We pick strawberries under contract and build our own field machines, and I can't find enough pickers for next season. I want a self-propelled robot harvester that straddles one bed, finds and picks the ripe fruit, and carries two people who swap full crates for empty ones. Our beds are 1,626 mm (64 in) from furrow to furrow, with tops 1.2 m wide. Bed plus plants needs 500 mm of clearance above the furrow. Fruit lies 200 to 600 mm either side of the bed's middle and 330 to 500 mm above the furrow. Aim for 2,000 berries an hour at up to 50 g each, and don't bruise them.

It must take our crate: 365 x 474 x 287 mm, 100 N full, stepped in 20 mm all round below a ledge 98 mm up. Allow 2,000 N of crew on the floor and 1,000 N on a seat, and someone 1.9 m tall must stand upright. Both riders need a stop within reach, and nobody on the platform may get at moving arms. For our trailers and sheds, keep it under 5.3 m long, 2.1 m wide, 3.5 m high and 2.8 t. Furrows are soft, slope up to 5 % and can differ by 100 mm from left to right. Between beds I want 1 m/s. It works eight hours away from any socket, in dust and sun. The picking end gets hosed down daily, and what grips the fruit must be food grade.

We'd build ten a year, at about $150,000 each in parts and shop time. We're farm-equipment fabricators. Our mill won't take a main frame, and the edges of anything over 300 mm are cleaned up by hand. My mechanics also repair these in the field, so keep the number of different spares down.

# The design

**What the bed and the trailer fix**

The wheels run in furrows 1,626 mm apart, and nothing may hang below 500 mm over a bed top 1.2 m wide. I take 2.3 t as the design mass. A count of the pieces comes nearer 2.5 t, so the running gear is checked at that. At 2,000 berries an hour the machine has 1.8 s for each berry.

**1. Platform, picking bay and power unit in line**

A power unit beside the bay would break the 2.1 m width. In line, the machine is 4.75 m long. The crew ride in front, away from the exhaust. The engine stands over the driven wheels.

**2. An engine, not a battery**

At an average of 10 kW, eight hours take 80 kWh. The 48 V buffer pack weighs 52 kg for 4.8 kWh, so that would be about 870 kg of cells. The generating set weighs about 480 kg, and the swap would take a machine of 2.5 t to 2.9 t. A 25 kW diesel set therefore feeds two wheel motors, a compressor and a 48 V supply for the arms.

**3. Tall rear wheels, and rails that crank round them**

- The wheel drives stand inboard of the tyres, over the bed. With 1,400 mm tyres the axis is 700 mm up and the legs end at 550 mm. A 1,050 mm tyre would put the legs at 375 mm, in the crop.
- Straight rails over these tyres would have to rise at least 312 mm, and over 600 kg of engine and compressor with them. Instead the 101.6 mm square, 6.35 mm wall rails crank inward at 45° behind the bay.
- The wheel's plane overhangs the leg by 244 mm. Each leg is folded from 9.53 mm plate. Its web laps the rail, and its two ears lap a pair of cross beams, so the moment doesn't twist the rail. I estimate 190 MPa in the web at 2 g with side force. S235 would leave only 235 / 190 = 1.2 against yield, so the legs are S355MC, which gives 355 / 190 = 1.9. It is rolled for folding and takes an inside radius of one thickness; these bends have 12 mm. The estimate still needs strain gauges.
- Each drive gives 2,000 N m, so two give 2 x 2,000 / 0.7 = 5.7 kN. With riders (26.5 kN), a 5 % slope and 10 % rolling resistance need 4.0 kN.

**4. A rocking axle on free castors**

- A rigid axle would lift a wheel on uneven furrows. This one rocks ±7.1°, which is 1,626 x sin 7.1° = 201 mm across the track. That just covers 100 mm one way in front and 100 mm the other way behind; at ±4°, or 113 mm, a wheel would lift there. The forks still clear the floor's screws by 26 mm.
- Steered wheels need an actuator and a tie rod. Two separately driven rear wheels already steer by their difference in speed, so the front ones trail freely by 363 mm. This saves money.
- The trail bends the 45 mm kingpin: 5 kN x 0.363 m = 1.8 kN m, or about 200 MPa. At 1.5 g that is 300 MPa, which mild steel can't take. The pin is quenched and tempered 42CrMo4, with a 5 mm radius at its flange.

**5. Four short gantry arms**

- At full speed, one pick and drop takes about 2.8 s, without acceleration or looking. Two arms would have 3.6 s each, which leaves little for ramps and for queuing at the crate. Four have 7.2 s.
- Articulated arms would swing their elbows into each other in this bay, and they cost more. Straight axes keep each arm in its own half of the bed.
- Strokes are 600 mm along the bed, 580 across and 800 down. The cup travels from 1,090 to 290 mm above the furrow, so it clears the crate's 865 mm rim and still gets under the lowest fruit.
- All twelve axes share one guide size, belt profile, pulley and 400 W servo, so the spares are few.

| Axis | Moving mass, estimated | Force limit | What it gives |
|---|---|---|---|
| X | 31 kg | 250 N | 8 m/s² |
| Y | 17 kg | 150 N | 9 m/s² |
| Z | 6.7 kg | 150 N | 84 N left after the weight |

The servo's 1.27 N m through 5:1 at 92 % gives 229 N on a 25.5 mm pulley radius. X uses its peak for the rest.

The Y beam has two rails, 82 mm apart. With the cup at its lowest, 250 N acts 1.46 m below them: 365 N m. On one rail this would roll two small blocks with about 180 N m each, more than size 15 usually bears. On two rails it becomes a pull of 4.5 kN on one and a push of 4.5 kN on the other, each shared by two blocks.

A runaway Y carriage brings ½ x 17 x 1.5² = 19 J, plus the servo's rotor. Each end stop has a 30 J shock absorber.

**6. Draw the berry out, then hold it softly**

- Jaws alone would close on leaves. A 20 mm suction cup first lifts the fruit 60 mm into three fingers, which close, and the palm that carries them twists up to 180° either way.
- The fingers are hollow, ribbed, food-grade silicone. At 1.7 bar I expect about 3 N on a 30 mm berry, still to be tried.
- The cup's stem is hard-drawn stainless tube, 12 mm outside and 5 inside. At the X limit it bends with 250 N x 111 mm = 28 N m, or about 170 MPa. It leans on a steel quill, not on the plastic palm.
- Tilt of ±30° reaches under leaves. At full tilt, 1.4 N m holds the 2.7 kg head if its centre lies within 106 mm of the axis. A brake holds it without power.

**7. Getting the crate out past the arms**

- The crate hangs by its ledge in a stainless cradle. A slide takes it aft under the arms and forward under a floor hatch: 835 mm in 4.2 s.
- The floor hangs below the rails, at 934 mm, so the crate's rim is 69 mm below the crew's feet. A floor on the rails would make that 325 mm.
- Two tubes carry the floor across 1,580 mm. With all 2,000 N in the middle of one, it sees 125 MPa. Both run on under the hangers, with M10 screws through them; if they ended short of these, the 3 mm floor pan would carry the load there alone.
- A sheet bulkhead closes off the arms above the rails, and a toe board 1,600 mm wide shuts the gap over the running tray. A board of 900 mm would cover the tray, but leave a gap 154 mm high on each side, with the front arms within reach. Unless someone uses its hand release, the hatch unlocks only 2 s after the arms, tray and wheels have lost power.

**8. Leads that move all day**

Each servo has its own lead, and those that travel lie flat in energy chains. The bend radius is ten lead diameters: 75 mm for 7.5 mm leads on X and Y, and 50 mm for 5 mm leads on Z. One hose feeds all three fingers, and a loose coil in it takes up the twist.

**How each family is made, at ten a year**

- Frame: S235 box tube, sawn, welded and painted. The bay is tapped after welding, so its holes agree.
- Axle hanger: welded and bored as a 273 x 225 x 160 mm box, then welded to the frame, because the frame won't go on the mill.
- Panels, legs and brackets: laser-cut and folded. Large blanks get a 0.3 mm edge break by hand.
- Axes: extruded 6061 tube with milled end plates.
- Palms, gear covers and head boxes: sintered PA12, as 40 of each a year don't pay for a mould.
- Fingers: 120 a year and hollow, so they do get a two-part mould with a ribbed core.
- Bought: engine, compressor, wheel drives, tyres, servos, guides, belts, cameras and seats.

**Order of assembly and service**

1. Weld the frame, with the rear legs before their cross beams, so that these can be clamped to the ears. Paint it.
2. Pin in the front axle. Hang the floor with its tray.
3. Fit the castors, wheel drives and rear wheels, then the buffer battery, engine, compressor, starter battery and cabinet.
4. Level the X beams on shims, then lower each arm in as a unit.
5. Fit the arms' computers and run the cables in the bay and on the deck. Then close the bay, fit seats, console and canopy, and run the platform's cables.

In the field, an eccentric idler tensions each belt of the arms, and the axle's pivot has a grease nipple.

**Check against the brief**

The model that follows doesn't yet have the guards under the rails, the boarding step, gate and guard rails, the stops for standing riders, the castor lock or block on reverse, nor the bumpers between the arms that I call for below. All of them must be in before it is released.

- Track 1,626 mm: met. Clearance: met on firm ground, 550 mm against 500 above a line between the two furrows; how much of the 50 mm the tyres' squash and soft soil take is to be measured. Bed top: met, 1,348 mm against 1,200 between the front forks' bolts.
- Fruit: met, 124 to 704 mm from the middle (asked: 200 to 600) with the head plumb, and down to 290 mm (330).
- Size: met, 4.75 x 1.90 x 3.08 m with the castors trailing, within 5.3 x 2.1 x 3.5 m. Mass: met on estimate, 2.3 to 2.5 t of 2.8 t, without the missing guards, step and rails; to be weighed with them.
- Speed: met, 1.28 m/s against 1 m/s. Slope: met on torque, 5.7 kN against 4.0 kN; the tyres' grip in soft furrows is to be tested. Uneven furrows: not surely met, 201 mm against the 200 mm that 100 mm one way in front and 100 mm the other way behind ask for. Weld scatter of 1 mm at the stops, 113 mm from the pivot, takes 1,626 / 113 = 14 mm, so the hanger's cheeks must be cut back and the forks' 26 mm checked again.
- Crate size: met, through a hatch of 400 x 520 mm and with 2 mm round its waist in the cradle. Headroom: met, 2,091 mm over the hatch lid for 1.9 m. Floor load: to be tested; by the sum above a tube sees 125 of S235's 235 MPa, to which the weight of floor and tray must still be added. The hangers' screws hold the tubes directly. Seat and crate loads: to be tested.
- Food-grade grip: met by fingers and cup.
- Finding the ripe fruit, berries an hour, bruising, hosing down, dust and heat, and eight hours on one tank: to be tested. The arms' servos, valve blocks and computers, the dump valve and the tray's actuator aren't specified as hose-proof yet, and must be.
- Keeping the riders from the arms: missed. The toe board shuts the way between the floor and the bay's front beam, but at the floor's sides a rider can still reach out past a rail and back in under it to the front arms. The guards called for below must bar that too.
- Stops: a button on the console and a pull cord on each rail. Seated riders have a cord beside them. Away from the console, standing riders don't: missed, as the cords run about 185 mm above the floor, outside the rails. They must go higher, or buttons must be added within reach of those who stand at the hatch and on the far side. Their circuits and the hatch lock are to be tested.
- Few different spares: met on the arms, where one servo, guide block and pulley serve all twelve axes.
- Cost: not costed; to be added up against $150,000 before release. Free castors, one axis design and stock tube serve it.

Trade-offs I leave open:

- Reversing swings the castors through the crop, or out to 1.53 m from the middle, so the machine must not reverse in a bed. It needs a castor lock or a block on reverse; the model has neither.
- Two arms share each pair of rails, and only the controller keeps them apart. At full speed they would meet with 2 x ½ x 31 x 1² = 31 J, so bumpers between them have to be designed.
- Someone on the ground can reach under the rails to the arms. Guards must hang from both rails down into the furrows, all the way from the front wheel to the rear one; how low, and how far on above the front wheel, has to be worked out from a person's reach.
- The crew lift crates from foot level. Either the tray must raise them, or you tell me that your crew can do this all day.
- There is no boarding step, and at the front and the sides only a beam 256 mm above the floor. Both need work before anyone rides: a step with handholds and a gate, and guard rails of full height along the front and both sides, within the 2.1 m width and with a stop in reach of seated and standing riders.

design.py (build123d, millimetres) builds the pieces and their assembly, and ends with product, the parts list, where each made piece names the folder of its shop programs. Its other words: bodies: what moves as one, the first standing still; joins: how the copies of a body hold; joints: a tree, each at 0 in the pose drawn; stops: copies that meet at the end of a range; couples: gears, screws, belts and cables; followers: pushed along until they touch; rolls: how it runs on the floor; cables: drawn only; order: each copy with the way it comes from, and how far; show: about six seconds of the product at work; along: threaded on before the wire is fixed; carries: the load of its use; yearly: how many are made in a year; spec: the ratings, loads, sizes and flows of such a product; drives: what moves each axis; tools: tool points with their payload. Part 1 of 7:

FILE: design.py
"""Strawberry harvester: an engine-electric carrier that straddles one wide bed, with four gantry picking arms."""

import math
from collections import defaultdict
from functools import cache

from build123d import *


# ---------------------------------------------------------------- sizes
# Stock: box tubes as (width, height, wall), sheet and plate by thickness. A tapped wall is at least as thick as its screw.
BEAM = 101.6
BEAM_TUBE = (BEAM, BEAM, 6.35)
AXLE_TUBE = (88.9, 88.9, 6.35)
STAND_TUBE = (57.15, 57.15, 3.175)
TRAY_TUBE = (50.8, 50.8, 6.35)
POST = 38.1
POST_TUBE, FLOOR_TUBE = (POST, POST, 4.76), (POST, POST, 3.175)
BEARER_TUBE = (POST, 50.8, 6.35)
SKIN, CASE, PAN, GUSSET, THIN_PLATE, PLATE, SLAB, THICK_SLAB = 1.9, 2.66, 3.04, 4.76, 6.35, 9.53, 12.7, 15.88
CLOTH = 1
CLEAR = {3: 3.4, 4: 4.5, 5: 5.5, 6: 6.6, 8: 9, 10: 11, 12: 13.5, 16: 17.5, 22: 22.5, 25: 25.5}  # clearance holes by screw
PITCH = {3: 0.5, 4: 0.7, 5: 0.8, 6: 1, 8: 1.25, 10: 1.5, 12: 1.75, 14: 2, 16: 2, 20: 2.5}
TIGHT = 0.02  # a bearing's seat is so much under its ring (N7)
WELD_STOCK = 1  # left in the seats of a welded piece, and bored out after welding
PLASTIC_PILOT = 2.3  # for 2.9 tapping screws
EDGE_BREAK, HAND_HOLE = 0.3, 70  # the ends of steel tubes and the cut edges of large blanks are broken so much, also at openings larger than this; small blanks are tumbled
CORNER_RELIEF = 1  # between a bend and the next corner of its blank

# Main frame
TRACK = 1626  # one 64 in bed
SIDE_Y = TRACK / 2
DECK_Z = 1190
BEAM_Z, UNDER_Z = DECK_Z - BEAM / 2, DECK_Z - BEAM
CRANK_X, CRANK_ANGLE, REAR_Y, TAIL_X = 2736, 45, 509, 4330
CRANK_RUN = (SIDE_Y - REAR_Y) / math.tan(math.radians(CRANK_ANGLE))
FRONT_BEAM_X = 249
BAY_BEAM_X = (1163, 2660)
TIP_LENGTH, TIP_SLOPE = 290, 12
STAND_X, STAND_Y, STAND_FOOT_Z = (1152, 2683), 830, 715
DECK_X, DECK_Y = (2810, 4425), 575
DECK_TOP = DECK_Z + PLATE
LAMP_POST_AT, LAMP_POST_TOP = (2780, -769), 2420
LAMP_POST_DRAIN = 12  # above the post's foot, just clear of the weld
LAMP_Y, LAMP_EARS = (-600, -200, 200, 600), 180

# Rear wheels: 210/95 R40 on W8 x 40, hub with 8 studs on 203.2 and a 152.4 pilot
REAR_X, REAR_R, REAR_WIDTH, REAR_BEAD_R, REAR_LUGS = 3545, 700, 240, 508, 22
DISC_R, DISC_Z, DISC_WINDOWS, DISC_PHASE = 488, 70, 6, -7
STUD_CIRCLE, HUB_PILOT, STUDS, STUD_PHASE = 203.2, 152.4, 8, 14
STUD_PITCH, STUD_LENGTH, NUT_FLANGE = 1.5, 34, 34.5
LEG_WIDTH, LEG_BEND = 340, 12
LEG_FLANGE, LEG_LAP, LEG_WELD_ROOM = (210, 50), 80, 25  # a flange at its top and its foot; how far web and ears lap their tubes; between ear and rail
DRIVE_PILOT, DRIVE_CIRCLE, DRIVE_BOLTS = 200, 240, 8
DRIVE_Y = REAR_Y + BEAM / 2 + PLATE
DRIVE_REACH = SIDE_Y + DISC_Z - DRIVE_Y

# Front axle with two free castors: 6.70-15 on 15 x 5, hub with 6 bolts on 152.4 and a 117.5 pilot
KING_X, FRONT_X, FRONT_R, FRONT_WIDTH, FRONT_BEAD_R = 162, 525, 352, 180, 190.5
AXLE_Z, AXLE_HALF, ROCK = 930, 640, 7.1
KNEE_Z, KNEE_SLOPE, KNEE_LENGTH = (880, 940), 27, 135
PIVOT_D, PIVOT_TUBE, PIVOT_HALF, PIVOT_PLAY, PIVOT_PLATE_HALF, CHEEK_RISE = 50, (76.2, 9.525), 116, 0.5, 100, 22
BUSH_D, BUSH_LENGTH, BUSH_FLANGE, PIVOT_CIRCLE, PIVOT_HEAD, SADDLE_R = 58, 50, 4, 70, 8, 62
PIVOT_Z, PIVOT_GAP = AXLE_Z + (AXLE_TUBE[1] + PIVOT_TUBE[0]) / 2, PIVOT_HALF + BUSH_FLANGE + PIVOT_PLAY
CROWN_Z, FORK_HALF = 750, 110
AXLE_PLATE, AXLE_CIRCLE, AXLE_SCREWS, AXLE_HOLE = 160, 110, 4, 16.5
HOUSING_D, HOUSING_Z, HOUSING_LENGTH = 88.9, 15, 110  # above the crown
TAPER = (45, 75, 20)  # 32009 bearing
TAPER_Z = (24, 99)  # above the crown
KING_FLANGE, KING_CIRCLE, KING_PILOT, KING_SEAL = 95, 72, 30, (60, 75, 8)
KING_FOOT, KING_ROOT, KING_WASHER = 12, 5, 55  # thickness of the flange, radius at the pin's root, washer under its nut
WEB_X, WEB_DEPTH = (-48, 42), 70  # under the crown, before and behind its screws
FRONT_BEARING, HUB_SEAL, HUB_D, HUB_HALF, HUB_SEAT_Z = (25, 52, 15), (32, 52, 7), 76.2, 68, 44
FRONT_CIRCLE, FRONT_BOLTS, FRONT_PILOT, RIM_WEB, SPINDLE_BAR = 152.4, 6, 117.5, 5, 31.75

# Platform
FLOOR_X, FLOOR_Y, FLOOR_Z, FLOOR_RIM = (253, 1055), 812, 934, 51
HANGER, HANGER_X, HANGER_Y, HANGER_TAPER = 31.75, (275, 1033), 790, 5
HANGER_HOLE, FLOOR_WASHER = 14, (10.5, 25, 4)  # the floor floats 2 mm each way on its screws
JOIST_Y, SHORT_JOIST_Y, SLOT_Y = (290, 470, 640), 97, (193, 380, 555, 722)
HATCH_X, HATCH_Y, HATCH_LAP = (612, 1012), 260, 15  # the crate is changed through this opening
HINGE_X, HINGE_Y, HINGE_R, HINGE_LEAF, HINGE_SCREWS = 1026, 170, 6, 3, (-22, 13, 20)  # screws in the lid, in the floor, and across
TOE_HALF, TOE_FOOT, TOE_LEAN, TOE_LENGTH = 800, 40, 20, 160
FLOOR_BOX_AT, FLOOR_BOX, FLOOR_BOX_SCREWS = (929, -720), (170, 60, 85), 50
SEAT_X, SEAT_Y, SEAT_BOLTS, SEAT_BRACKET = 620, 640, 130, (280, 270)
CONSOLE_POST_X, CONSOLE_X, CONSOLE_Y, CONSOLE_Z = 105, (-77, 271), (-790, -510), 1918
CONSOLE_HEIGHT, CONSOLE_FLAT, CONSOLE_SLOPE = 96, 170, 21
CONSOLE_GLAND, CONSOLE_KEYS = (40, -80), ((50, -50), (120, 20))
CONSOLE_BUTTONS = ((50, 50), (120, 90))  # reset, and release of the hatch; flush in the lid
CONSOLE_SCREW_Y, CONSOLE_SCREW_Z, LID_PLAY = 100, (40, 13.5), 0.3  # in the front and the rear wall
CORD_SWITCH_X, CORD_EYE_X, CORD_PULLEY_X, CORD_EARS = 1182, 606, 75, 64

# Handrails and canopy
HOOP_D, HOOP_WALL, HOOP_BEND, HOOP_COLLAR = 31.75, 3, 100, 5
HOOP_FOOT_X, HOOP_FRONT_X, HOOP_REAR_X, HOOP_KNEE_Z, HOOP_TOP_Z = 40, -152, 1055, 1826, 3055
HOOP_FLOAT, DRAIN_X, DRAIN_D = 4, 500, 8  # a hoop's front foot finds its place in a slot, so far each way; a hole lets the rain out of the rail
GRAB_X, GRAB_Z = 22, 1707
BOW_X, COPE, COPE_D, COPE_DEPTH = (-45, 925), 7, 32, 60
ROOF_X, VALANCE_X, VALANCE, SEAM = (-110, 955), (60, 800), 30, 18
CURTAIN_RUNS, CURTAIN_FOLD, CURTAIN_GAP = ((44, 245), (15, 305)), 10, 5  # each run: how far it turns down, and its length
CURTAIN_DART_Z, CURTAIN_HEM_Z, EYELETS, EYELET_D = 2740, 2475, ((1100, 2505), (1226, 2560)), 12
HEM_LENGTH, HEM_WIDTH, HEM_SLOPE = 313, 45, 23
STRIP, STRIP_HALF, STRIP_HOLES = (19.05, 3.175), 780, (-690, -230, 230, 690)

# Picking bay
BAY_X, BAY_HEIGHT = (1107, 2733), 1219
PANEL_PLAY = 3  # between each return of a side panel and its welded post
BAY_MID, BAY_Y, BAY_TOP = sum(BAY_X) / 2, SIDE_Y + BEAM / 2, DECK_Z + BAY_HEIGHT
POST_DX, POST_Y = (BAY_X[1] - BAY_X[0]) / 2 - SKIN - PANEL_PLAY - POST / 2, BAY_Y - SKIN - POST / 2
TOP_TUBE_Z = BAY_TOP - SKIN - POST / 2
ROOF_SCREW_X, ROOF_SCREW_Y, PANEL_RETURN, PANEL_BAYS = (-400, 400), (60, 760), 24, 4  # bays between the screws along each edge of a side panel
PANEL_SCREW_Z = [POST / 2 + k * (TOP_TUBE_Z - DECK_Z - POST / 2) / PANEL_BAYS for k in range(PANEL_BAYS + 1)]
PANEL_SCREW_X = [POST_DX * (2 * k / PANEL_BAYS - 1) for k in range(1, PANEL_BAYS)]
SHELF_Z, COMPUTER_Y, COMPUTER_EARS, COMPUTER_PLUGS = 2160, 414, 230, (-60, -20, 20, 60)
JUNCTION, JUNCTION_DROP, JUNCTION_EARS, JUNCTION_GLAND = (480, 190, 75), 30, (252, 272), 22
JUNCTION_TOP, JUNCTION_BOTTOM, JUNCTION_SIDE = (90, 24, 7, 58), (34, 14, 45), (140, 110)  # glands: first, pitch, count a side, depth; pitch, count, depth; heights
DUMP_VALVE_AT, DUMP_VALVE_EARS = -350, 90
GUARD_Z, TARP_HALF, TARP_NOTCH, BULKHEAD_GLANDS = 1820, 836, (260, 60), ((-690, 45), (-630, 45))
BOTTLE_AT, BOTTLE, BOTTLE_STAND = (-290, 1490), (110, 370), 63  # the fire extinguisher: its foot, diameter and height, and its axis from the bulkhead
BOTTLE_EARS = (136, 140)  # across, and above its foot

# Tray slide: aft under the arms, and forward under the hatch
TRAY_X, TRAY_Y, TRAY_Z, TRAY_POST_X, TRAY_RANGE = (588, 1368), 290, 757, (615, 1020), (-435, 400)
SLIDE_THICK, SLIDE_HOLES, CRADLE_HOLES = 19, (60, 400, 740), (100, 280, 455)  # the cradle's screws all lie ahead of the crate
SLIDE_SLOT = 7.5  # a slide is located by its middle hole; the outer two are slots of this length
CRADLE_X, CRADLE_Z, CRADLE_TAIL_X = (1062, 1369), 673, 1440
CRADLE_Y = TRAY_Y - TRAY_TUBE[0] / 2 - SLIDE_THICK
CRATE_X, CRATE_WIDTH, CRATE_Z, CRATE_STEP = (1072, 1437), 474, (578, 865), 20
PUSHER_Z, PUSHER_POST_X, PUSHER_SCREW_Z, PUSHER_SEAT = (808, 862), 330, (828, 850), 19
SLIDER_X, SLIDER_Z, SLIDER_SCREWS, SLIDER_HALF = 790, 796, 20, 35

# Power unit
GENSET_Y, GENSET_Z = -360, 1530
GENSET_FEET = [(x, y) for x in (2990, 3540, 4050) for y in (-545, -175)]
COMPRESSOR_Y = 310
COMPRESSOR_FEET = [(x, COMPRESSOR_Y + y) for x in (3120, 3800) for y in (-170, 170)]
STARTER_AT, STARTER_EARS = (2900, 0), 280
FOOT = 8  # feet of the bought units
SLING_X, SLING_Y, SLING_Z, SLING_LIP, SLING_LEDGE = (2845, 3165), 450, 750, 35, 70  # battery hangers
SLING_BOLTS = [(x, y) for x in (SLING_X[0] - 20, SLING_X[1] + 20) for y in (-400, 0, 400)]
PACK_BOLTS = [(x, y) for x in (-110, 110) for y in (-330, 330)]
CABINET_X, CABINET_Y, CABINET_Z, CABINET_LIP, DOOR_RIM = (4127, 4418), (-100, 500), (1315, 2228), 40, 20
PLINTH_Y, PLINTH_BOLTS, PLINTH_WIDTH = 230, 100, 50
PLINTH_STEP = PLINTH_WIDTH + 3 * GUSSET
DOOR_SCREW_Z, DOOR_SCREW_EDGE, DOOR_STANDOFF, CABINET_SILL, SILL_RELIEF, GASKET = (-380, 0, 380), 16, 6, 30, 3, (13, 5)
EARTH_AT, DECK_EARTH = (205, -330), (4060, 380)  # studs in the cabinet's wall and door, screw in the deck
COOLER_AT, COOLER_BOLTS, COOLER_HALF, COOLER_HOLE = (-190, 335), (120, 150), 105, 125  # on the cabinet's wall, from its middle
INLET_AT, INLET, INLET_SCREWS = (-60, 130), 200, 180  # on the far wall: up, and from the back
SWITCH_AT, SWITCH, SWITCH_SCREWS, SWITCH_SPIGOT = {"Isolator": (-300, 70), "Master switch": (-300, 180)}, (100, 150, 85), (70, 120), 40  # likewise
DOOR_HINGE_Z, DOOR_HINGE_SCREWS, DOOR_HINGE_LEAF = 250, (19, 39, 15), 3.5  # screws from the far wall, from the lip, and along
AERIAL_AT = ((-95, -200), (0, -150))  # on the cabinet's top, from its middle
CABINET_GLANDS, EARTH_GLAND = [(25 * (-1) ** k, 50 * k - 147) for k in range(6)] + [(75, 78)], (25, 147)
TERMINAL = 20  # height of a unit's terminal strip
# Units in the cabinet: centres across, centre up, width, height, depth
GEAR = {"Rectifier": ([-105], 150, 260, 190, 130), "Converter": ([170], 140, 130, 150, 90), "Vehicle controller": ([185], 345, 110, 150, 60), "Traction inverter": ([-135, 135], -80, 200, 180, 150),
        "Guard relay": ([-217], -280, 45, 100, 110), "Safety relay": ([-136], -280, 45, 100, 110), "Contactor": ([109, -27], -280, 100, 80, 80), "Precharge unit": ([30], -372, 80, 50, 50)}

# Belt axes, one construction for X, Y and Z: x along the beam, z out of its rail face
AXIS_WIDTH, AXIS_WALL = 38.1, 6.35
AXIS = {"X": (1340, 63.5), "Y": (700, 38.1), "Z": (940, 63.5)}  # length and depth of the beam
BEAM_WIDTH = {"X": AXIS_WIDTH, "Y": 127, "Z": AXIS_WIDTH}  # the Y beam reaches down to a second rail, and its belt returns inside it
RAIL_ROWS, RAIL_LENGTH, RAIL_SKIP = {"X": (0,), "Y": (0, -82), "Z": (0,)}, {"X": 1340, "Y": 716, "Z": 940}, {"X": 2, "Y": 1, "Z": 1}
STROKE = {"X": 600, "Y": 580, "Z": 800}
RAIL_WIDTH, RAIL_HEIGHT, RAIL_PITCH, RAIL_SEAT = 15, 12.5, 60, 7.2  # size 15 profile rail
BLOCK_LENGTH, BLOCK_WIDTH, BLOCK_TOP, BLOCK_HOLES = 62, 34, 24, 26  # size 15 block with double wipers
BLOCK_X = {"X": (20, 150), "Y": (-35, 35), "Z": (-35, 35)}
PULLEY_OUT, PULLEY_TEETH, PULLEY_R, BELT_PITCH, BELT_WIDTH, BELT_BACK, BELT_LIFT = 30, 32, 24.9, 5, 15, 1.5, 17  # HTD 5M
END_WIDTH, END_SCREWS, END_LAP, IDLER_THROW = 63.5, (15, 55), 67, 4
END_RELIEF, RELIEF_DEPTH, SHELF_LUG = (36, 17, 44), 3, (48, 44)  # from the pulley, and its two sides; from the pulley, and its height
GEARHEAD, GEARHEAD_PILOT, GEARHEAD_CIRCLE, GEARHEAD_SHAFT, GEARHEAD_FLANGE = 60, 50, 70, 14, 8  # 60 mm servo flange
CLAMP_LENGTH, CLAMP_HALF, CLAMP_SCREWS, JAW_SCREWS, JAW_SINK = 62, 16.5, 14, (30, 24), 1.4
JAW_TEETH, TOOTH_GAP = [(n - 5.5) * BELT_PITCH for n in range(12)], (3.175, 2.2)  # six teeth of each end of the belt
BELT_GROOVE = (BELT_WIDTH + 0.4, BELT_BACK - 0.2)
CLAMP_Y = PULLEY_R + SLAB / 2
BUFFER_D, BUFFER_PITCH, BUFFER_LENGTH, BUFFER_STROKE, BUFFER_NUT = 14, 1.5, 77, 12, (17, 6)  # M14 x 1.5 shock absorber; its nut across flats, and thick
BUFFER_NOSE, BUFFER_TAIL, BUFFER_ROD, BUFFER_PISTON = (12, 1), (10, 7), (4.8, 22), (8, 4)  # each across, and long
STOP_BAR, STOP_LENGTH, STOP_SCREWS, SIDE_TAP_Z, BUFFER_Z = (19.05, 25.4), 28, 8, -8.5, 3
CLIP_X, CLIP_REACH = (-170, -70), 14  # cable clips on the mast
FORCE_LIMIT = {"X": 250, "Y": 150, "Z": 150}  # N, set in the servos; every guide and joint of an arm bears this at the cup
SUNK, FOOT_THICK = 5, 19.05  # left under a sunk screw head; the bridge's feet
Y_CARRIAGE_TOP, Z_CARRIAGE_TOP, FOOT_TOP = BLOCK_TOP + SLAB, BLOCK_TOP + PLATE, BLOCK_TOP + FOOT_THICK

# Gantry modules
MODULE_Y, GAUGE, GANTRY_Z, MAST_LIFT = 414, 752, 1640, 225
UPRIGHT_DROP = BEAM_WIDTH["Y"] - AXIS_WIDTH / 2
BRIDGE_LIFT = FOOT_TOP + UPRIGHT_DROP
BRIDGE_HOME, Z_HOME = -620, 400  # rail face of a bridge from the bay's middle; Z carriage from the mast's middle
SHIM, FLOAT_HOLE, BIG_WASHER = 2, 9, (6.4, 18, 1.6)  # an X beam is levelled on shims and set parallel in oversize holes
BEARER_DX, BEARER_TOP, BEARER_BOLTS = POST_DX - POST, GANTRY_Z - AXIS["X"][1] - SLAB - SHIM, 18
UPRIGHT_SCREWS, SOLE_SCREWS, SOLE_LINE = (-80, -30, 25), (-80, -58, -36), -13  # from the X rail: into the end plate and the Y beam
MAST_SCREWS, TUBE_SCREWS = [(x, y) for x in (-8, 8) for y in (62, -125)], [(x, y) for x in (-60, 0, 60) for y in (-15, 15)]
Z_TUBE, Z_TUBE_TOP, TILT_X, Z_CABLE_HOLE, LOOM_BORE, LOOM_SHIFT = (50.8, 50.8, 3.175), 72, -960, (25, 255), 21, 8  # along the tube from the carriage's middle
POSE = {1: (30, -140, 0), 2: (0, 250, 185), 3: (30, 90, 0), 4: (40, 60, 0)}

# Energy chains: width inside and outside, and a bend radius of ten diameters of the thickest lead
CHAINS = {"Chain bracket": (50, 61, 75), "Z chain bracket": (38, 49, 50)}  # on X and Y; on Z
CHAIN_HEIGHT, CHAIN_SPARE = 23, 10  # 17 inside
BRACKET_LENGTH, BRACKET_FLOOR, BRACKET_SCREWS = 30, 3, 9.5
CHAIN_WIDTH, Z_CHAIN_WIDTH = (width for _, width, _ in CHAINS.values())
CHAIN_SPAN, Z_CHAIN_SPAN = (2 * radius + CHAIN_HEIGHT for *_, radius in CHAINS.values())  # between the seats of a chain's two brackets
TROUGH, TROUGH_Y, TROUGH_Z = (69.85, 25.4, 3.175), 374, GUARD_Z + POST / 2 - GANTRY_Z
X_CHAIN_X, Y_CHAIN_AT, Z_CHAIN_X = -55, (-80, -6), 30  # the moving brackets, on bridge, mast and tube
Y_SHELF_X, Y_SHELF_HALF, Y_SHELF_SCREWS, SHELF_POST_X = (-112, -39.5), 328, (292, 320), -85
MAST_ARM_SCREWS, CHAIN_ARM_SCREWS, CHAIN_ARM_Y = (25, 47), (-9, -23), (28, 38.1)

# Head: x out of the Z tube along the tilt axis, z up
WRIST, WRIST_PILOT, WRIST_HOLES, WRIST_SHAFT, WRIST_SHAFT_LENGTH, WRIST_FLAT = 42, 22, 31, 8, 26, 0.5  # NEMA 17 face
TILT, TWIST, CUP_STROKE, FINGER_CLOSE = 30, 180, 60, 36
WRIST_BLOCK, WRIST_DROP, HEAD_GAP, TILT_PIN = Z_TUBE[0] - 2 * Z_TUBE[2], 30, 3, (6, 20, 40)  # pin: diameter, length, height over the axis
PLUG_LENGTH, PLUG_PLAY, PLUG_LEAD, PLUG_SCREWS, PLUG_ROWS, PLUG_HOLE = 56, 1, 1, (40, 78), 13, 6  # the play takes up the scatter of the extruded tube
TILT_BEARING, TILT_SEATS, TILT_BORE, TILT_FLANGE, TILT_PILOT, TILT_SCREWS = (17, 35, 10), (10, 16), 31, (44, 5), 16, (32, 10)  # seats at the front and the back
TILT_CIRCLE, TILT_SHAFT, TILT_KEY, TILT_LENGTH = 50, 10, (3, 6.4), 140  # 42 mm gearhead with a 35 pilot
CIRCLIP, CIRCLIP_BACK = {17: (16.2, 1.1), 20: (19, 1.3)}, {17: 2.3, 20: 2.6}  # DIN 471, by shaft: diameter and width of the groove; width of the ring
HEAD_X, HEAD_HALF, HEAD_Z, TOOL_X = (5, 96), 28, (-24, 10), 70
TEETH, MODULE, GEAR_FACE, GEAR_HUB, BACKLASH = 40, 1, 6, 8, 0.1
PINION_X = TOOL_X - TEETH * MODULE
MESH_HALF = 16  # the cover is open so far to each side of the gears' mesh
SPINDLE_BEARING, SPINDLE_SEAT_Z, SPINDLE_BORE, SPINDLE_FLANGE_Z, SPINDLE_FLAT = (20, 42, 12), -21, 13, (-30, -26), 9.3  # 6004, 5 kN static: the force limit at the cup gives 2.9 kN
SEAT_GROOVE, SEAT_CLIP = (44.5, 1.85), (1.75, 4.1, 12)  # DIN 472 for a 42 bore: diameter and width of the groove; thickness, width and gap of the ring
QUILL_D, QUILL_END, QUILL_ROOT = 17, -104, 1.7  # the spindle's nose inside the palm
WHEEL_BORE, SPINDLE_SEAT = SPINDLE_BEARING[0] + 0.03, SPINDLE_BEARING[1] - TIGHT / 2
TOOL_FLANGE, TOOL_CIRCLE = 40, 31.5
HEAD_DECK_Z, HEAD_SCREWS = 32, [(x, y) for x in (56, 90) for y in (-23, 23)]
HEAD_DECK_TOP = HEAD_DECK_Z + THIN_PLATE
BOX_X, BOX_HALF, BOX_HEIGHT, BOX_WALL, LID = (98, 142), 45, 58, 2.5, 3
BOX_FRAME, BOX_OPENING, LID_SCREWS = (98, 66, 8), (75, 44), (45, 30)
BOX_GASKET, BOX_GROOVE, LEAD_HOLE = (3.5, 3), (4, 2), 8  # width and height of the foam and of its groove
BOX_SCREWS, VALVE_SCREWS, VALVE_PORTS, CAMERA_SCREWS, CAMERA_Z = (122, 40), (123, 14), (-12, 10), (20, -6), -2
BOARD, BOARD_HOLES, BOARD_STAND = (70, 42, 1.6), (31, 17), 8
SUPPLY_SOCKET, VALVE_SOCKET, SOCKET_PITCH, SOCKET_HEIGHT = (-24, 16), (11, -16), 2.5, 7  # JST XH: the first pin of each on the board
STEM_D, CUP_TIP_Z, CUP_LENGTH, CUP_D, PALM_NECK = 12, -215, 28, 20, 23
STEM_BORE, CUP_NIPPLE, CYLINDER_BORE, CYLINDER_D, CYLINDER_NOSE = 5, 8, 20, 24, 20
FINGERS, FINGER_ROOT, FINGER_SPLAY, FINGER_BORE, FINGER_SOCKET, FINGER_KNUCKLE = 3, (30, -112), 12, 13, 8, 14
FINGER_ROWS = [(-9, 9.5, 9.5, 19), (-20, 11.5, 10, 24), (-36, 11.5, 10, 25), (-54, 8.5, 8.5, 20), (-65, 4.5, 5, 13), (-70, 2.5, 2.5, 7)]  # z, belly, back, width
FINGER_NECK, FINGER_SQUEEZE, FINGER_WALL, FINGER_BELLY, FINGER_DUCT, FINGER_GROOVE = 19, 0.6, 1.8, 3, (9, 17), 1.5
FINGER_PITCH, FINGER_BAR = 7.5, 1.7
COIL_R, COIL_Z, COIL_PITCH, COIL_TURNS, EYE_Z = 22, -41, 4.5, 2.875, -60  # the fingers' hose winds close round the palm's neck, where it hides nothing from the camera
HOSE_CLIP_AT, HOSE_CLIP_LEAN, HOSE_CLIP_REACH = (56, -HEAD_HALF, -14), 30, 7
FINGER_FOLDS = [-16 - FINGER_PITCH * k for k in range(6)]

# Materials and finishes
STEEL, ALLOY, STAINLESS = "mild steel S235", "aluminium 6061-T6", "stainless steel 304"
SHEET_ALLOY = "aluminium 5052-H32"
WHITE, BLACK, ZINC, BARE, BRIGHT = "white paint", "black paint", "zinc steel", "aluminium", "stainless steel"

UP, DOWN, FORE, AFT, NEAR, FAR = (0, 0, 1), (0, 0, -1), (-1, 0, 0), (1, 0, 0), (0, -1, 0), (0, 1, 0)
SIDES = (-1, 1)
CUT = Mode.SUBTRACT
PIECES = {}


# ---------------------------------------------------------------- features
def made(name, material, finish, **words):
    PIECES[name] = {"folder": name.lower().replace(" ", "_"), "material": material, "finish": finish, **words}
    return cache


def bought(name, sold_as, finish, grams, material="steel", **words):
    PIECES[name] = {"bought": sold_as, "finish": finish, "grams": grams, "material": material, **words}
    return cache


def threads(d, starts, way, length, male=False, pitch=None):
    return [{"male": male, "d": d, "pitch": pitch or PITCH[d], "from": list(p), "to": list(Vector(p) + Vector(way) * length)} for p in starts]


def sin(degrees):
    return math.sin(math.radians(degrees))


def cos(degrees):
    return math.cos(math.radians(degrees))


def tan(degrees):
    return math.tan(math.radians(degrees))


def circle_of(d, count, z=0, start=0):
    return [(d / 2 * cos(start + 360 * k / count), d / 2 * sin(start + 360 * k / count), z) for k in range(count)]


def corners(width, height, z=0, x=0, y=0):
    return [(x + i * width / 2, y + j * height / 2, z) for i in SIDES for j in SIDES]


def outline(points, plane=Plane.XY):
    """A closed sketch through (x, y) or (x, y, corner radius)."""
    with BuildSketch(plane) as sketch:
        Polygon(*[p[:2] for p in points], align=None)
        for p in points:
            if len(p) > 2 and p[2]:
                fillet(sketch.vertices().sort_by_distance((*p[:2], 0))[0], p[2])
    return sketch.sketch


def plate(points, thickness, plane=Plane.XY, mode=Mode.ADD):
    extrude(outline(points, plane), thickness, dir=plane.z_dir, mode=mode)


def rectangle(x0, x1, y0, y1, r=0):
    return [(x0, y0, r), (x1, y0, r), (x1, y1, r), (x0, y1, r)]


def block(x0, x1, y0, y1, z0, z1, r=0, mode=Mode.ADD):
    plate(rectangle(x0, x1, y0, y1, r), abs(z1 - z0), Plane.XY.offset(min(z0, z1)), mode)


def pins(starts, way, d, length, mode=Mode.ADD):
    with Locations(*[Plane(p, z_dir=way) for p in starts]):
        Cylinder(d / 2, length, align=(Align.CENTER, Align.CENTER, Align.MIN), mode=mode)


def holes(starts, way, d, depth):
    pins(starts, way, d, depth, CUT)


def blind_taps(starts, way, d, depth):
    """Thread of that depth, and the tap drill three pitches further."""
    holes(starts, way, d, depth)
    holes(starts, way, round(d - PITCH[d], 1), depth + 3 * PITCH[d])


def slots(centres, length, width, depth, angle=0, plane=Plane.XY):
    with BuildSketch(plane) as sketch:
        with Locations(*[p[:2] for p in centres]):
            SlotOverall(length, width, rotation=angle)
    extrude(sketch.sketch, depth, dir=plane.z_dir, mode=CUT)


def hexagon(across_flats, z0, z1, plane=Plane.XY, mode=Mode.ADD):
    with BuildSketch(plane.offset(z0)) as sketch:
        RegularPolygon(across_flats / 2, 6, major_radius=False)
    extrude(sketch.sketch, z1 - z0, mode=mode)


def turned(profile, start=(0, 0, 0), way=UP, mode=Mode.ADD):
    """Revolves (radius, z) or (radius, z, corner radius) about the line from start along way."""
    frame = Plane(start, z_dir=way)
    revolve(outline(profile, Plane(start, frame.x_dir, -frame.y_dir)), Axis(start, way), mode=mode)


def sleeve(outside, bore, z0, z1, edge=0.5):
    r, b = outside / 2, bore / 2
    turned([(b + edge, z0), (r - edge, z0), (r, z0 + edge), (r, z1 - edge), (r - edge, z1), (b + edge, z1), (b, z1 - edge), (b, z0 + edge)])


def tube_radius(tube):
    return 2 * tube[2]


def box_tube(tube, x0, x1, mitres=(0, 0), r=None):
    """Box tube along X; a mitre moves the cut by its tangent times y."""
    width, height, wall = tube
    r = tube_radius(tube) if r is None else r
    with BuildSketch(Plane.YZ.offset(x0 - width)) as section:
        RectangleRounded(width, height, r) if r else Rectangle(width, height)
        RectangleRounded(width - 2 * wall, height - 2 * wall, r - wall, mode=CUT) if r > wall else Rectangle(width - 2 * wall, height - 2 * wall, mode=CUT)
    extrude(section.sketch, x1 - x0 + 2 * width)
    split(bisect_by=Plane((x0, 0, 0), z_dir=(1, -tan(mitres[0]), 0)))
    sawn = split(bisect_by=Plane((x1, 0, 0), z_dir=(-1, tan(mitres[1]), 0)))
    if r and 0 in mitres:  # a mitre is welded all round
        chamfer(sawn.faces().filter_by(Axis.X).edges(), EDGE_BREAK)


def pipe(points, d, bend=0, wall=0, mode=Mode.ADD):
    """Round stock along straights and bends of one radius."""
    with BuildLine() as path:
        FilletPolyline(*points, radius=bend) if len(points) > 2 else Line(*points)
    with BuildSketch(Plane(points[0], z_dir=Vector(points[1]) - Vector(points[0]))) as section:
        Circle(d / 2)
        if wall:
            Circle(d / 2 - wall, mode=CUT)
    sweep(section.sketch, path.wire(), mode=mode)


def fold(a, b, angle, thickness, radius=None, plane=Plane.XY):
    """Bends the sheet that lies on plane along its edge a to b (open air to the left), upward for a positive angle. Gives the flange's plane: origin in the middle of the bend's end, y outward."""
    a, b = (plane.from_local_coords((*p, 0)) for p in (a, b))
    along, up, middle, radius = (b - a).normalized(), plane.z_dir, (a + b) / 2, radius or thickness
    pivot = middle + up * (thickness + radius if angle > 0 else -radius)
    with BuildSketch(Plane(middle + up * thickness / 2, along, up.cross(along))) as section:
        Rectangle((b - a).length, thickness)
    revolve(section.sketch, Axis(pivot, along * math.copysign(1, angle)), abs(angle))
    turn = Axis((0, 0, 0), along)
    return Plane(pivot + (middle - pivot).rotate(turn, angle), along, up.rotate(turn, angle))


def flange(a, b, angle, length, thickness, radius=None, plane=Plane.XY):
    """A fold with a plain rectangular leg."""
    leg, half = fold(a, b, angle, thickness, radius, plane), math.dist(a, b) / 2
    plate(rectangle(-half, half, 0, length), thickness, leg)
    return leg


def break_edges(sheet, thickness, size, where=lambda edge: True):
    """Chamfers a sheet's cut edges on both of its faces: the outline, and the openings that take a hand."""
    if size:
        cut = {face for face in sheet.faces() if 2 * face.area < thickness * sum(edge.length for edge in face.edges())}
        wires = [wire for face in sheet.faces() if face not in cut for wire in face.wires() if wire.is_same(face.outer_wire()) or wire.length > math.pi * HAND_HOLE]
        rims = {edge for face in cut for edge in face.edges()}
        chamfer([edge for wire in wires for edge in wire.edges() if edge in rims and where(edge)], size)


def tray_floor(x0, x1, y, thickness):
    """The floor of a folded tray, notched at its corners. Gives its sides for folding: +y, x1, -y and x0."""
    a, b, c = x0 + CORNER_RELIEF, x1 - CORNER_RELIEF, y - CORNER_RELIEF
    plate(both_ways([(x0, c), (a, c), (a, y), (b, y), (b, c), (x1, c)]), thickness)
    return ((a, y), (b, y)), ((x1, c), (x1, -c)), ((b, -y), (a, -y)), ((x0, -c), (x0, c))


def on(plane, points):
    return [tuple(plane.from_local_coords((*p[:2], 0))) for p in points]


def at(x=0, y=0, z=0, way=UP, across=None):
    """A place whose z axis points along way, and whose x axis points across."""
    return Location(Plane((x, y, z), across or (FAR if way in (FORE, AFT) else AFT if abs(way[0]) < 1e-9 else None), way))


# ---------------------------------------------------------------- standard parts
# Every screw in tapped metal is set with medium threadlocker; nuts on studs and through bolts are self-locking.
CAP_HEAD = {3: (5.5, 2.5), 4: (7, 3), 5: (8.5, 4), 6: (10, 5), 8: (13, 6), 10: (16, 8), 12: (18, 10)}  # head, key
HEXAGON = {4: (7, 2.8, 3.2), 5: (8, 3.5, 4.7), 6: (10, 4, 5.2), 8: (13, 5.3, 6.8), 10: (16, 6.4, 8.4), 12: (18, 7.5, 10.8), 16: (24, 10, 14.8), 20: (30, 12.5, 18)}  # flats, head, nut
WASHER = {12: (13, 24, 2.5)}  # bore, outside, thickness


def shank(d, length):
    tip = min(0.12 * d, 0.6)
    return [(d / 2, 0), (d / 2, tip - length), (d / 2 - tip, -length), (0, -length)]


@cache
def make_cap_screw(d, length):
    head, key = CAP_HEAD[d]
    with BuildPart() as screw:
        turned([(0, d), (0.45 * head, d), (head / 2, 0.9 * d), (head / 2, 0), *shank(d, length)])
        hexagon(key, 0.45 * d, d, mode=CUT)
    return screw.part


@cache
def make_button_screw(d, length):
    with BuildPart() as screw:
        turned([(0, 0.55 * d), (0.5 * d, 0.55 * d, 0.9 * d), (0.95 * d, 0.12 * d), (0.95 * d, 0), *shank(d, length)])
        hexagon(0.6 * d, 0.15 * d, d, mode=CUT)
    return screw.part


@cache
def make_bolt(d, length):
    flats, head, _ = HEXAGON[d]
    with BuildPart() as bolt:
        turned([(0, 0), *shank(d, length)])
        hexagon(flats, 0, head)
    return bolt.part


@cache
def make_set_screw(d, length):
    with BuildPart() as screw:
        turned([(0, 0), *shank(d, length)])
        hexagon(d / 2, -0.39 * length, 0, mode=CUT)
    return screw.part


@cache
def make_tapping_screw(d, length):
    with BuildPart() as screw:
        turned([(0, 0.83 * d), (0.63 * d, 0.83 * d), (0.95 * d, 0.48 * d), (0.95 * d, 0), (d / 2, 0), (d / 2, 0.8 * d - length), (0.1 * d, -length), (0, -length)])
        block(-0.4 * d, 0.4 * d, -0.1 * d, 0.1 * d, 0.4 * d, d, mode=CUT)
        block(-0.1 * d, 0.1 * d, -0.4 * d, 0.4 * d, 0.4 * d, d, mode=CUT)
    return screw.part


@cache
def make_lock_nut(d):
    flats, _, height = HEXAGON[d]
    top = height + (1.8 if d == 4 else 0.3 * d)
    with BuildPart() as nut:
        hexagon(flats, 0, height)
        turned([(0, height), (0.47 * flats, height), (0.4 * flats, top), (0, top)])
        holes([(0, 0, 0)], UP, d, 2 * d)
    return nut.part


@cache
def make_stud(d, length):
    with BuildPart() as stud:
        turned([(0, 0), *[(r, -z) for r, z in shank(d, length)]])
    return stud.part


@cache
def make_washer(d):
    with BuildPart() as washer:
        turned(rectangle(WASHER[d][0] / 2, WASHER[d][1] / 2, 0, WASHER[d][2]))
    return washer.part


@cache
def make_dowel(d, length):
    with BuildPart() as dowel:
        turned([(0, 0), (0.4 * d, 0), (d / 2, 0.1 * d), (d / 2, length - 0.1 * d), (0.4 * d, length), (0, length)])
    return dowel.part


def circlip(shaft):
    """It is widest at its back, and narrows toward the gap."""
    (groove, width), back = CIRCLIP[shaft], CIRCLIP_BACK[shaft]
    with BuildPart() as ring:
        pins([(-0.2 * back, 0, 0)], UP, groove + 1.6 * back, width - 0.1)
        holes([(0, 0, 0)], UP, groove, width)
        block(0, shaft, -1, 1, 0, width, mode=CUT)
    return ring.part


def lip_seal(seal):
    lip, rim, width = seal[0] / 2 - 0.5, seal[1] / 2 + 0.2, seal[2]
    with BuildPart() as ring:
        turned([(lip, 0), (rim, 0), (rim, width), (rim - 2, width), (rim - 2, 2), (lip + 2.5, 2), (lip + 2.5, 5), (lip, 5)])
    return ring.part


CLINCH_HOLE, STANDOFF_HOLE = 5.4, 7.1  # for M4 and M5


@cache
def make_standoff(d, length):
    with BuildPart() as standoff:
        turned(rectangle(d / 2, STANDOFF_HOLE / 2, 0, length))
    return standoff.part


@cache
def make_clinch_nut(d):
    with BuildPart() as nut:
        turned([(d / 2, -0.9), (CLINCH_HOLE / 2, -0.9), (CLINCH_HOLE / 2, 0), (3.95, 0), (3.95, 2), (d / 2, 2)])
    return nut.part


@cache
def make_insert(d, length):
    with BuildPart() as insert:
        turned(rectangle(d / 2, (d + 1) / 2, -length, 0))
    return insert.part


@cache
def make_ball_ring(bearing, outer):
    bore, outside, width = bearing
    parting = bore + 0.32 * (outside - bore)
    with BuildPart() as ring:
        sleeve(outside, parting + 0.1, 0, width, 0.3) if outer else sleeve(parting, bore, 0, width, 0.2)
    return ring.part


for title, number in (("Hub", 6205), ("Spindle", 6004), ("Tilt", 6003)):  # all sealed, 2RS
    PIECES[f"{title} bearing outer"], PIECES[f"{title} bearing inner"] = {"bought": f"BEARING {number}"}, {"bought": f"BEARING {number}"}


# ---------------------------------------------------------------- main frame
def side_rail(side):
    """A hoop passes through the top wall and is screwed down on the bottom one: its rear foot in close holes, its front foot in a slot over a wide hole. The pull cord runs along the outer face."""
    half, wall, mitre = BEAM / 2, BEAM_TUBE[2], side * CRANK_ANGLE / 2
    with BuildPart() as rail:
        box_tube(BEAM_TUBE, GUSSET, CRANK_X, (0, mitre))
        holes([(HOOP_REAR_X, 0, half)], DOWN, COPE_D, wall)
        holes([(HOOP_REAR_X, 0, -half)], UP, CLEAR[10], wall)
        slots([(HOOP_FOOT_X, 0)], COPE_D + 2 * HOOP_FLOAT, COPE_D, wall, plane=Plane.XY.offset(half - wall))
        holes([(HOOP_FOOT_X, 0, -half)], UP, 10 + 2 * HOOP_FLOAT, wall)
        holes([(DRAIN_X, 0, -half)], UP, DRAIN_D, wall)
        holes([(CORD_EYE_X, side * half, -20)], (0, -side, 0), 6, wall)
        holes([(CORD_SWITCH_X, side * half, k * CORD_EARS / 2) for k in SIDES] + [(CORD_PULLEY_X + k * 12, side * half, -25) for k in SIDES], (0, -side, 0), 5, wall)
    return rail.part


@made("Near rail", STEEL, WHITE)
def make_near_rail():
    return side_rail(-1)


@made("Far rail", STEEL, WHITE)
def make_far_rail():
    return side_rail(1)


@made("Rail cap", STEEL, WHITE)
def make_rail_cap():
    with BuildPart() as cap:
        plate(rectangle(-BEAM / 2, BEAM / 2, -BEAM / 2, BEAM / 2, tube_radius(BEAM_TUBE)), GUSSET)
    return cap.part


@made("Crank tube", STEEL, WHITE)
def make_crank_tube():
    with BuildPart() as tube:
        box_tube(BEAM_TUBE, 0, CRANK_RUN / cos(CRANK_ANGLE), (CRANK_ANGLE / 2, CRANK_ANGLE / 2))
    return tube.part


@made("Rear rail", STEEL, WHITE)
def make_rear_rail():
    with BuildPart() as rail:
        box_tube(BEAM_TUBE, 0, TAIL_X - CRANK_X - CRANK_RUN, (-CRANK_ANGLE / 2, 0))
    return rail.part


@made("Front beam", STEEL, WHITE)
def make_front_beam():
    with BuildPart() as beam:
        box_tube(BEAM_TUBE, BEAM / 2 - SIDE_Y, SIDE_Y - BEAM / 2)
    return beam.part


@made("Bay beam", STEEL, WHITE)
def make_bay_beam():
    with BuildPart() as beam:
        box_tube(BEAM_TUBE, BEAM / 2 - SIDE_Y, SIDE_Y - BEAM / 2)
        holes([(y + k * LAMP_EARS / 2, -BEAM / 2, 0) for y in LAMP_Y for k in SIDES], FAR, 6, BEAM_TUBE[2])  # for the lamps
    return beam.part


@made("Leg beam", STEEL, WHITE)
def make_leg_beam():
    with BuildPart() as beam:
        box_tube(BEAM_TUBE, BEAM / 2 - REAR_Y, REAR_Y - BEAM / 2)
    return beam.part


@made("Tail beam", STEEL, WHITE)
def make_tail_beam():
    with BuildPart() as beam:
        box_tube(BEAM_TUBE, -REAR_Y - BEAM / 2, REAR_Y + BEAM / 2)
    return beam.part


@made("Tail tip", STEEL, WHITE)
def make_tail_tip(broken=EDGE_BREAK):
    """A channel whose sloping web carries on the tail beam's top."""
    half, length, deep = BEAM / 2 - 2 * GUSSET, TIP_LENGTH / cos(TIP_SLOPE) - 2 * GUSSET, BEAM - 2 * GUSSET
    side, nose = length - CORNER_RELIEF, half - CORNER_RELIEF
    cheek = [(-side / 2, CORNER_RELIEF, 4), (-side / 2, 0), (side / 2, 0), (side / 2, CORNER_RELIEF, 4), (side / 2 + 7, deep * cos(TIP_SLOPE) - TIP_LENGTH * sin(TIP_SLOPE) + 2),
             (-side / 2 + (deep - CORNER_RELIEF) * sin(TIP_SLOPE), deep * cos(TIP_SLOPE))]
    with BuildPart() as tip:
        plate(both_ways([(0, half), (side, half), (side, nose), (length, nose)]), GUSSET)
        plate(cheek, GUSSET, fold((0, half), (side, half), -90, GUSSET))
        plate([(-p[0], *p[1:]) for p in cheek], GUSSET, fold((side, -half), (0, -half), -90, GUSSET))
        flange((length, nose), (length, -nose), TIP_SLOPE - 90, 32, GUSSET)
        break_edges(tip, GUSSET, broken)
    return tip.part


@made("Rear leg", "steel S355MC", WHITE)
def make_rear_leg(broken=EDGE_BREAK):
    """Its web laps the rail, and an ear on each flange laps a leg beam's side wall, which takes the moment of the overhung wheel in shear"""
    half, top, bottom = LEG_WIDTH / 2 - LEG_BEND - PLATE, UNDER_Z - REAR_R, -150
    run, ear, (wide, narrow) = (top - bottom) / 2, BEAM + LEG_WELD_ROOM - LEG_BEND, LEG_FLANGE
    gusset = [(-run, 0), (run, 0), (run, ear, 10), (run + LEG_LAP, ear, 10), (run + LEG_LAP, wide, 10), (run, wide, 10), (-run, narrow, 10)]
    with BuildPart() as leg:
        plate([(-half, bottom), (half, bottom), (half, top), (half, top + LEG_LAP, 10), (-half, top + LEG_LAP, 10), (-half, top)], PLATE)
        plate(gusset, PLATE, fold((-half, bottom), (-half, top), -90, PLATE, LEG_BEND))
        plate([(-p[0], *p[1:]) for p in gusset], PLATE, fold((half, top), (half, bottom), -90, PLATE, LEG_BEND))
        holes([(0, 0, 0)], UP, DRIVE_PILOT + 0.5, PLATE)
        holes(circle_of(DRIVE_CIRCLE, DRIVE_BOLTS, start=22.5), UP, CLEAR[12], PLATE)
        break_edges(leg, PLATE, broken, lambda rim: rim.center().Y < top - 20)
    return leg.part


CABINET_MID = (sum(CABINET_X) / 2, sum(CABINET_Y) / 2, sum(CABINET_Z) / 2)
PLINTH_HOLES = [(CABINET_MID[0] + i * PLINTH_BOLTS, CABINET_MID[1] + j * (PLINTH_Y - PLINTH_STEP)) for i in SIDES for j in SIDES]
STARTER_FEET = [(STARTER_AT[0], STARTER_AT[1] + 150 + k * STARTER_EARS / 2) for k in SIDES]

@made("Engine deck", STEEL, WHITE)
def make_engine_deck(broken=EDGE_BREAK):
    with BuildPart() as deck:
        plate(rectangle(DECK_X[0] - 10, DECK_X[1], -DECK_Y, DECK_Y, 20), PLATE)
        for x0, x1 in ((3450, 3640), (3850, 4010)):
            block(x0, x1, -120, 430, 0, PLATE, 30, CUT)
        for x0, x1 in ((3050, 3150), (3220, 3310), (3790, 3990), (4110, 4300)):
            block(x0, x1, -440, -230, 0, PLATE, 30, CUT)
        block(3230, 3310, -120, 430, 0, PLATE, 30, CUT)
        holes([(*p, 0) for p in GENSET_FEET + COMPRESSOR_FEET + SLING_BOLTS + STARTER_FEET], UP, 8, PLATE)
        holes([(*p, 0) for p in [*PLINTH_HOLES, DECK_EARTH]], UP, 6, PLATE)
        break_edges(deck, PLATE, broken)
    return deck.part


@made("Stand", STEEL, WHITE)
def make_stand():
    with BuildPart() as stand:
        box_tube(STAND_TUBE, 0, UNDER_Z - STAND_FOOT_Z)
    return stand.part


@made("Floor hanger", STEEL, WHITE)
def make_floor_hanger():
    """All four are tapped after welding, from one jig."""
    with BuildPart() as hanger:
        block(0, UNDER_Z - FLOOR_Z, -HANGER / 2, HANGER / 2, -HANGER / 2, HANGER / 2)
        chamfer(hanger.faces().sort_by(Axis.X)[0].edges().filter_by(Axis.Y), HANGER_TAPER)
        blind_taps([(0, 0, 0)], AFT, 10, 25)
    return hanger.part


@made("Seat bracket", STEEL, WHITE)
def make_seat_bracket(broken=EDGE_BREAK):
    half, reach = SEAT_BRACKET[0] / 2 - 2 * GUSSET, SEAT_BRACKET[1]
    cheek = [(-reach / 2, 0), (reach / 2, 0), (reach / 2, 30), (-reach / 2, 80)]
    with BuildPart() as bracket:
        plate(rectangle(0, reach, -half, half), GUSSET)
        plate(cheek, GUSSET, fold((0, half), (reach, half), -90, GUSSET))
        plate([(-x, y) for x, y in cheek], GUSSET, fold((reach, -half), (0, -half), -90, GUSSET))
        holes(corners(SEAT_BOLTS, SEAT_BOLTS, x=SIDE_Y - BEAM / 2 - SEAT_Y), UP, CLEAR[6], GUSSET)
        break_edges(bracket, GUSSET, broken)
    return bracket.part


@made("Lamp post", STEEL, BLACK)
def make_lamp_post():
    length = LAMP_POST_TOP - DECK_Z
    with BuildPart() as post:
        box_tube(TRAY_TUBE, 0, length)
        holes([(length - z, 0, TRAY_TUBE[1] / 2) for z in (20, 50)], DOWN, 6, TRAY_TUBE[2])
        holes([(LAMP_POST_DRAIN, -TRAY_TUBE[0] / 2, 0)], FAR, DRAIN_D, TRAY_TUBE[2])  # lets the rain out on the inboard side
    return post.part


# ---------------------------------------------------------------- picking bay
@made("Bay post", STEEL, WHITE)
def make_bay_post():
    with BuildPart() as post:
        box_tube(POST_TUBE, 0, BAY_HEIGHT - SKIN)
        holes([(z, 0, POST / 2) for z in PANEL_SCREW_Z], DOWN, 4, POST_TUBE[2])
    return post.part


def side_tube():
    box_tube(POST_TUBE, POST / 2 - POST_DX, POST_DX - POST / 2)
    holes([(x, POST / 2, 0) for x in PANEL_SCREW_X], NEAR, 4, POST_TUBE[2])


@made("Foot side tube", STEEL, WHITE)
def make_foot_side_tube():
    with BuildPart() as tube:
        side_tube()
    return tube.part


@made("Top side tube", STEEL, WHITE)
def make_top_side_tube():
    with BuildPart() as tube:
        side_tube()
        holes([(x, 0, POST / 2) for x in ROOF_SCREW_X], DOWN, 4, POST_TUBE[2])
    return tube.part


@made("Top end tube", STEEL, WHITE)
def make_top_end_tube():
    with BuildPart() as tube:
        box_tube(POST_TUBE, POST / 2 - POST_Y, POST_Y - POST / 2)
        holes([(k * y, 0, POST / 2) for y in ROOF_SCREW_Y for k in SIDES], DOWN, 4, POST_TUBE[2])
        holes([(y, POST / 2, 0) for y in STRIP_HOLES], NEAR, 4, POST_TUBE[2])
    return tube.part


@made("Shelf tube", STEEL, WHITE)
def make_shelf_tube():
    with BuildPart() as tube:
        box_tube(POST_TUBE, POST / 2 - POST_Y, POST_Y - POST / 2)
        holes([(y, POST / 2, 0) for y in STRIP_HOLES], NEAR, 4, POST_TUBE[2])
        holes([(j * COMPUTER_Y + k * COMPUTER_EARS / 2, -POST / 2, 0) for j in SIDES for k in SIDES], FAR, 4, POST_TUBE[2])
    return tube.part


@made("Guard tube", STEEL, WHITE)
def make_guard_tube():
    """Backs the bulkhead at hip height, and carries the chain troughs"""
    with BuildPart() as tube:
        box_tube(POST_TUBE, POST / 2 - POST_Y, POST_Y - POST / 2)
        holes([(y, POST / 2, 0) for y in STRIP_HOLES], NEAR, 4, POST_TUBE[2])
        holes([(j * MODULE_Y + k * TROUGH_Y, 0, POST / 2) for j in SIDES for k in SIDES], DOWN, 4, POST_TUBE[2])
    return tube.part


@made("Sill tube", STEEL, WHITE)
def make_sill_tube():
    with BuildPart() as tube:
        box_tube(POST_TUBE, POST / 2 - POST_Y, POST_Y - POST / 2)
        holes([(y, POST / 2, 0) for y in STRIP_HOLES], NEAR, 4, POST_TUBE[2])
        holes([(x, -POST / 2, 0) for k in SIDES for x in (*[k * ear for ear in JUNCTION_EARS], DUMP_VALVE_AT + k * DUMP_VALVE_EARS / 2)], FAR, 4, POST_TUBE[2])
    return tube.part


@made("Gantry bearer", STEEL, WHITE)
def make_gantry_bearer():
    with BuildPart() as bearer:
        box_tube(BEARER_TUBE, -POST_Y - 15, POST_Y + 15)
        holes([(i * MODULE_Y + j * GAUGE / 2 + k * BEARER_BOLTS, 0, BEARER_TUBE[1] / 2) for i in SIDES for j in SIDES for k in SIDES], DOWN, 6, BEARER_TUBE[2])
    return bearer.part


PANEL_SCREWS = [(k * POST_DX, z) for k in SIDES for z in PANEL_SCREW_Z] + [(x, z) for x in PANEL_SCREW_X for z in (PANEL_SCREW_Z[0], PANEL_SCREW_Z[-1])]


@made("Shroud side", SHEET_ALLOY, WHITE)
def make_shroud_side(broken=EDGE_BREAK):
    half = POST_DX + POST / 2 + PANEL_PLAY - SKIN
    with BuildPart() as panel:
        plate(rectangle(-half, half, 0, BAY_HEIGHT), SKIN)
        flange((-half, 0), (-half, BAY_HEIGHT), -90, PANEL_RETURN - 2 * SKIN, SKIN)
        flange((half, BAY_HEIGHT), (half, 0), -90, PANEL_RETURN - 2 * SKIN, SKIN)
        holes([(*p, 0) for p in PANEL_SCREWS], UP, CLEAR[4], SKIN)
        break_edges(panel, SKIN, broken)
    return panel.part


@made("Roof half", SHEET_ALLOY, WHITE)
def make_roof_half(broken=EDGE_BREAK):
    half, edge, rib, seam = POST_DX + POST / 2 - 0.5, BAY_Y - SKIN - 0.5, POST_DX - POST, 2 * SKIN + 0.5
    with BuildPart() as roof:
        plate([(-half, edge, 3), (-half, 0.5), (-rib - 4, 0.5), (-rib - 4, seam + 4), (-rib, seam + 4), (-rib, seam), (rib, seam), (rib, seam + 4), (rib + 4, seam + 4), (rib + 4, 0.5), (half, 0.5), (half, edge, 3)], SKIN)
        flange((rib, seam), (-rib, seam), -90, 25, SKIN)
        holes([(x, POST_Y, 0) for x in ROOF_SCREW_X] + [(k * POST_DX, y, 0) for k in SIDES for y in ROOF_SCREW_Y], UP, CLEAR[4], SKIN)
        break_edges(roof, SKIN, broken)
    return roof.part


SILL_Z = DECK_Z + 110


@made("End tarp", "fabric", "dark grey fabric")
def make_end_tarp():
    width, height = TARP_NOTCH
    with BuildPart() as tarp:
        plate([(-TARP_HALF, 2), (-width / 2, 2), (-width / 2, height, 10), (width / 2, height, 10), (width / 2, 2), (TARP_HALF, 2), (TARP_HALF, BAY_HEIGHT - SKIN - 2), (-TARP_HALF, BAY_HEIGHT - SKIN - 2)], CLOTH)
        holes([(y, z - DECK_Z, 0) for y in STRIP_HOLES for z in (SILL_Z, TOP_TUBE_Z)], UP, CLEAR[4], CLOTH)
    return tarp.part


BULKHEAD_ROWS = [z - DECK_Z for z in (SILL_Z, GUARD_Z, SHELF_Z, TOP_TUBE_Z)]
BOTTLE_HOLES = [(k * BOTTLE_EARS[0] / 2 - BOTTLE_AT[0], BOTTLE_AT[1] + BOTTLE_EARS[1] - DECK_Z) for k in SIDES]


@made("Bulkhead", SHEET_ALLOY, "dark grey paint")
def make_bulkhead(broken=EDGE_BREAK):
    """Shuts the bay off from the platform; it laps both posts and is screwed to four cross tubes"""
    with BuildPart() as panel:
        plate(rectangle(-TARP_HALF, TARP_HALF, 2, BAY_HEIGHT - SKIN - 2, 5), PAN)
        holes([(y, z, 0) for y in STRIP_HOLES for z in BULKHEAD_ROWS], UP, CLEAR[4], PAN)
        holes([(-y, z, 0) for y, z in BULKHEAD_GLANDS], UP, CLEAR[25], PAN)
        holes([(*p, 0) for p in BOTTLE_HOLES], UP, CLEAR[5], PAN)
        break_edges(panel, PAN, broken)
    return panel.part


EXTINGUISHER = "powder fire extinguisher 2 kg with vehicle bracket"


@bought("Extinguisher bottle", EXTINGUISHER, "#c0202c paint", 3200)
def make_extinguisher_bottle():
    r, height = BOTTLE[0] / 2, BOTTLE[1]
    with BuildPart() as bottle:
        turned([(0, 0), (r, 0, 8), (r, height - 12, 34), (16, height - 12), (16, height), (0, height)], (0, 0, BOTTLE_STAND), FAR)
    return bottle.part


@bought("Extinguisher valve", EXTINGUISHER, "black plastic", 250, "brass")
def make_extinguisher_valve():
    top = BOTTLE[1]
    with BuildPart() as valve:
        pins([(0, top, BOTTLE_STAND)], FAR, 30, 40)
        pins([(0, top + 22, BOTTLE_STAND)], UP, 32, 34)  # gauge
        pins([(0, top + 22, BOTTLE_STAND)], FORE, 16, 48)  # nozzle
        plate([(-14, top + 36), (20, top + 30), (85, top + 14, 3), (88, top + 22, 3), (22, top + 44), (88, top + 66, 3), (85, top + 74, 3), (-14, top + 52, 5)], 20, Plane.XY.offset(BOTTLE_STAND - 10))
    return valve.part


@bought("Extinguisher bracket", EXTINGUISHER, "dark grey paint", 300)
def make_extinguisher_bracket():
    r, (across, up) = BOTTLE[0] / 2, BOTTLE_EARS
    with BuildPart() as bracket:
        block(-20, 20, -3, BOTTLE[1] - 60, 0, BOTTLE_STAND - r)
        block(-20, 20, -3, 0, 0, BOTTLE_STAND + 20)
        block(-across / 2 - 10, across / 2 + 10, up - 14, up + 14, 0, 3, 5)
        turned(rectangle(r - 1, r + 2, up - 12, up + 12), (0, 0, BOTTLE_STAND), FAR)
        holes([(0, 0, BOTTLE_STAND)], FAR, BOTTLE[0] + 0.1, BOTTLE[1])
        holes([(k * across / 2, up, 0) for k in SIDES], UP, CLEAR[5], 3)
    return bracket.part


@made("Clamp strip", ALLOY, "black anodised aluminium")
def make_clamp_strip():
    with BuildPart() as strip:
        block(-STRIP_HALF, STRIP_HALF, -STRIP[0] / 2, STRIP[0] / 2, 0, STRIP[1])
        holes([(x, 0, 0) for x in STRIP_HOLES], UP, CLEAR[4], STRIP[1])
    return strip.part
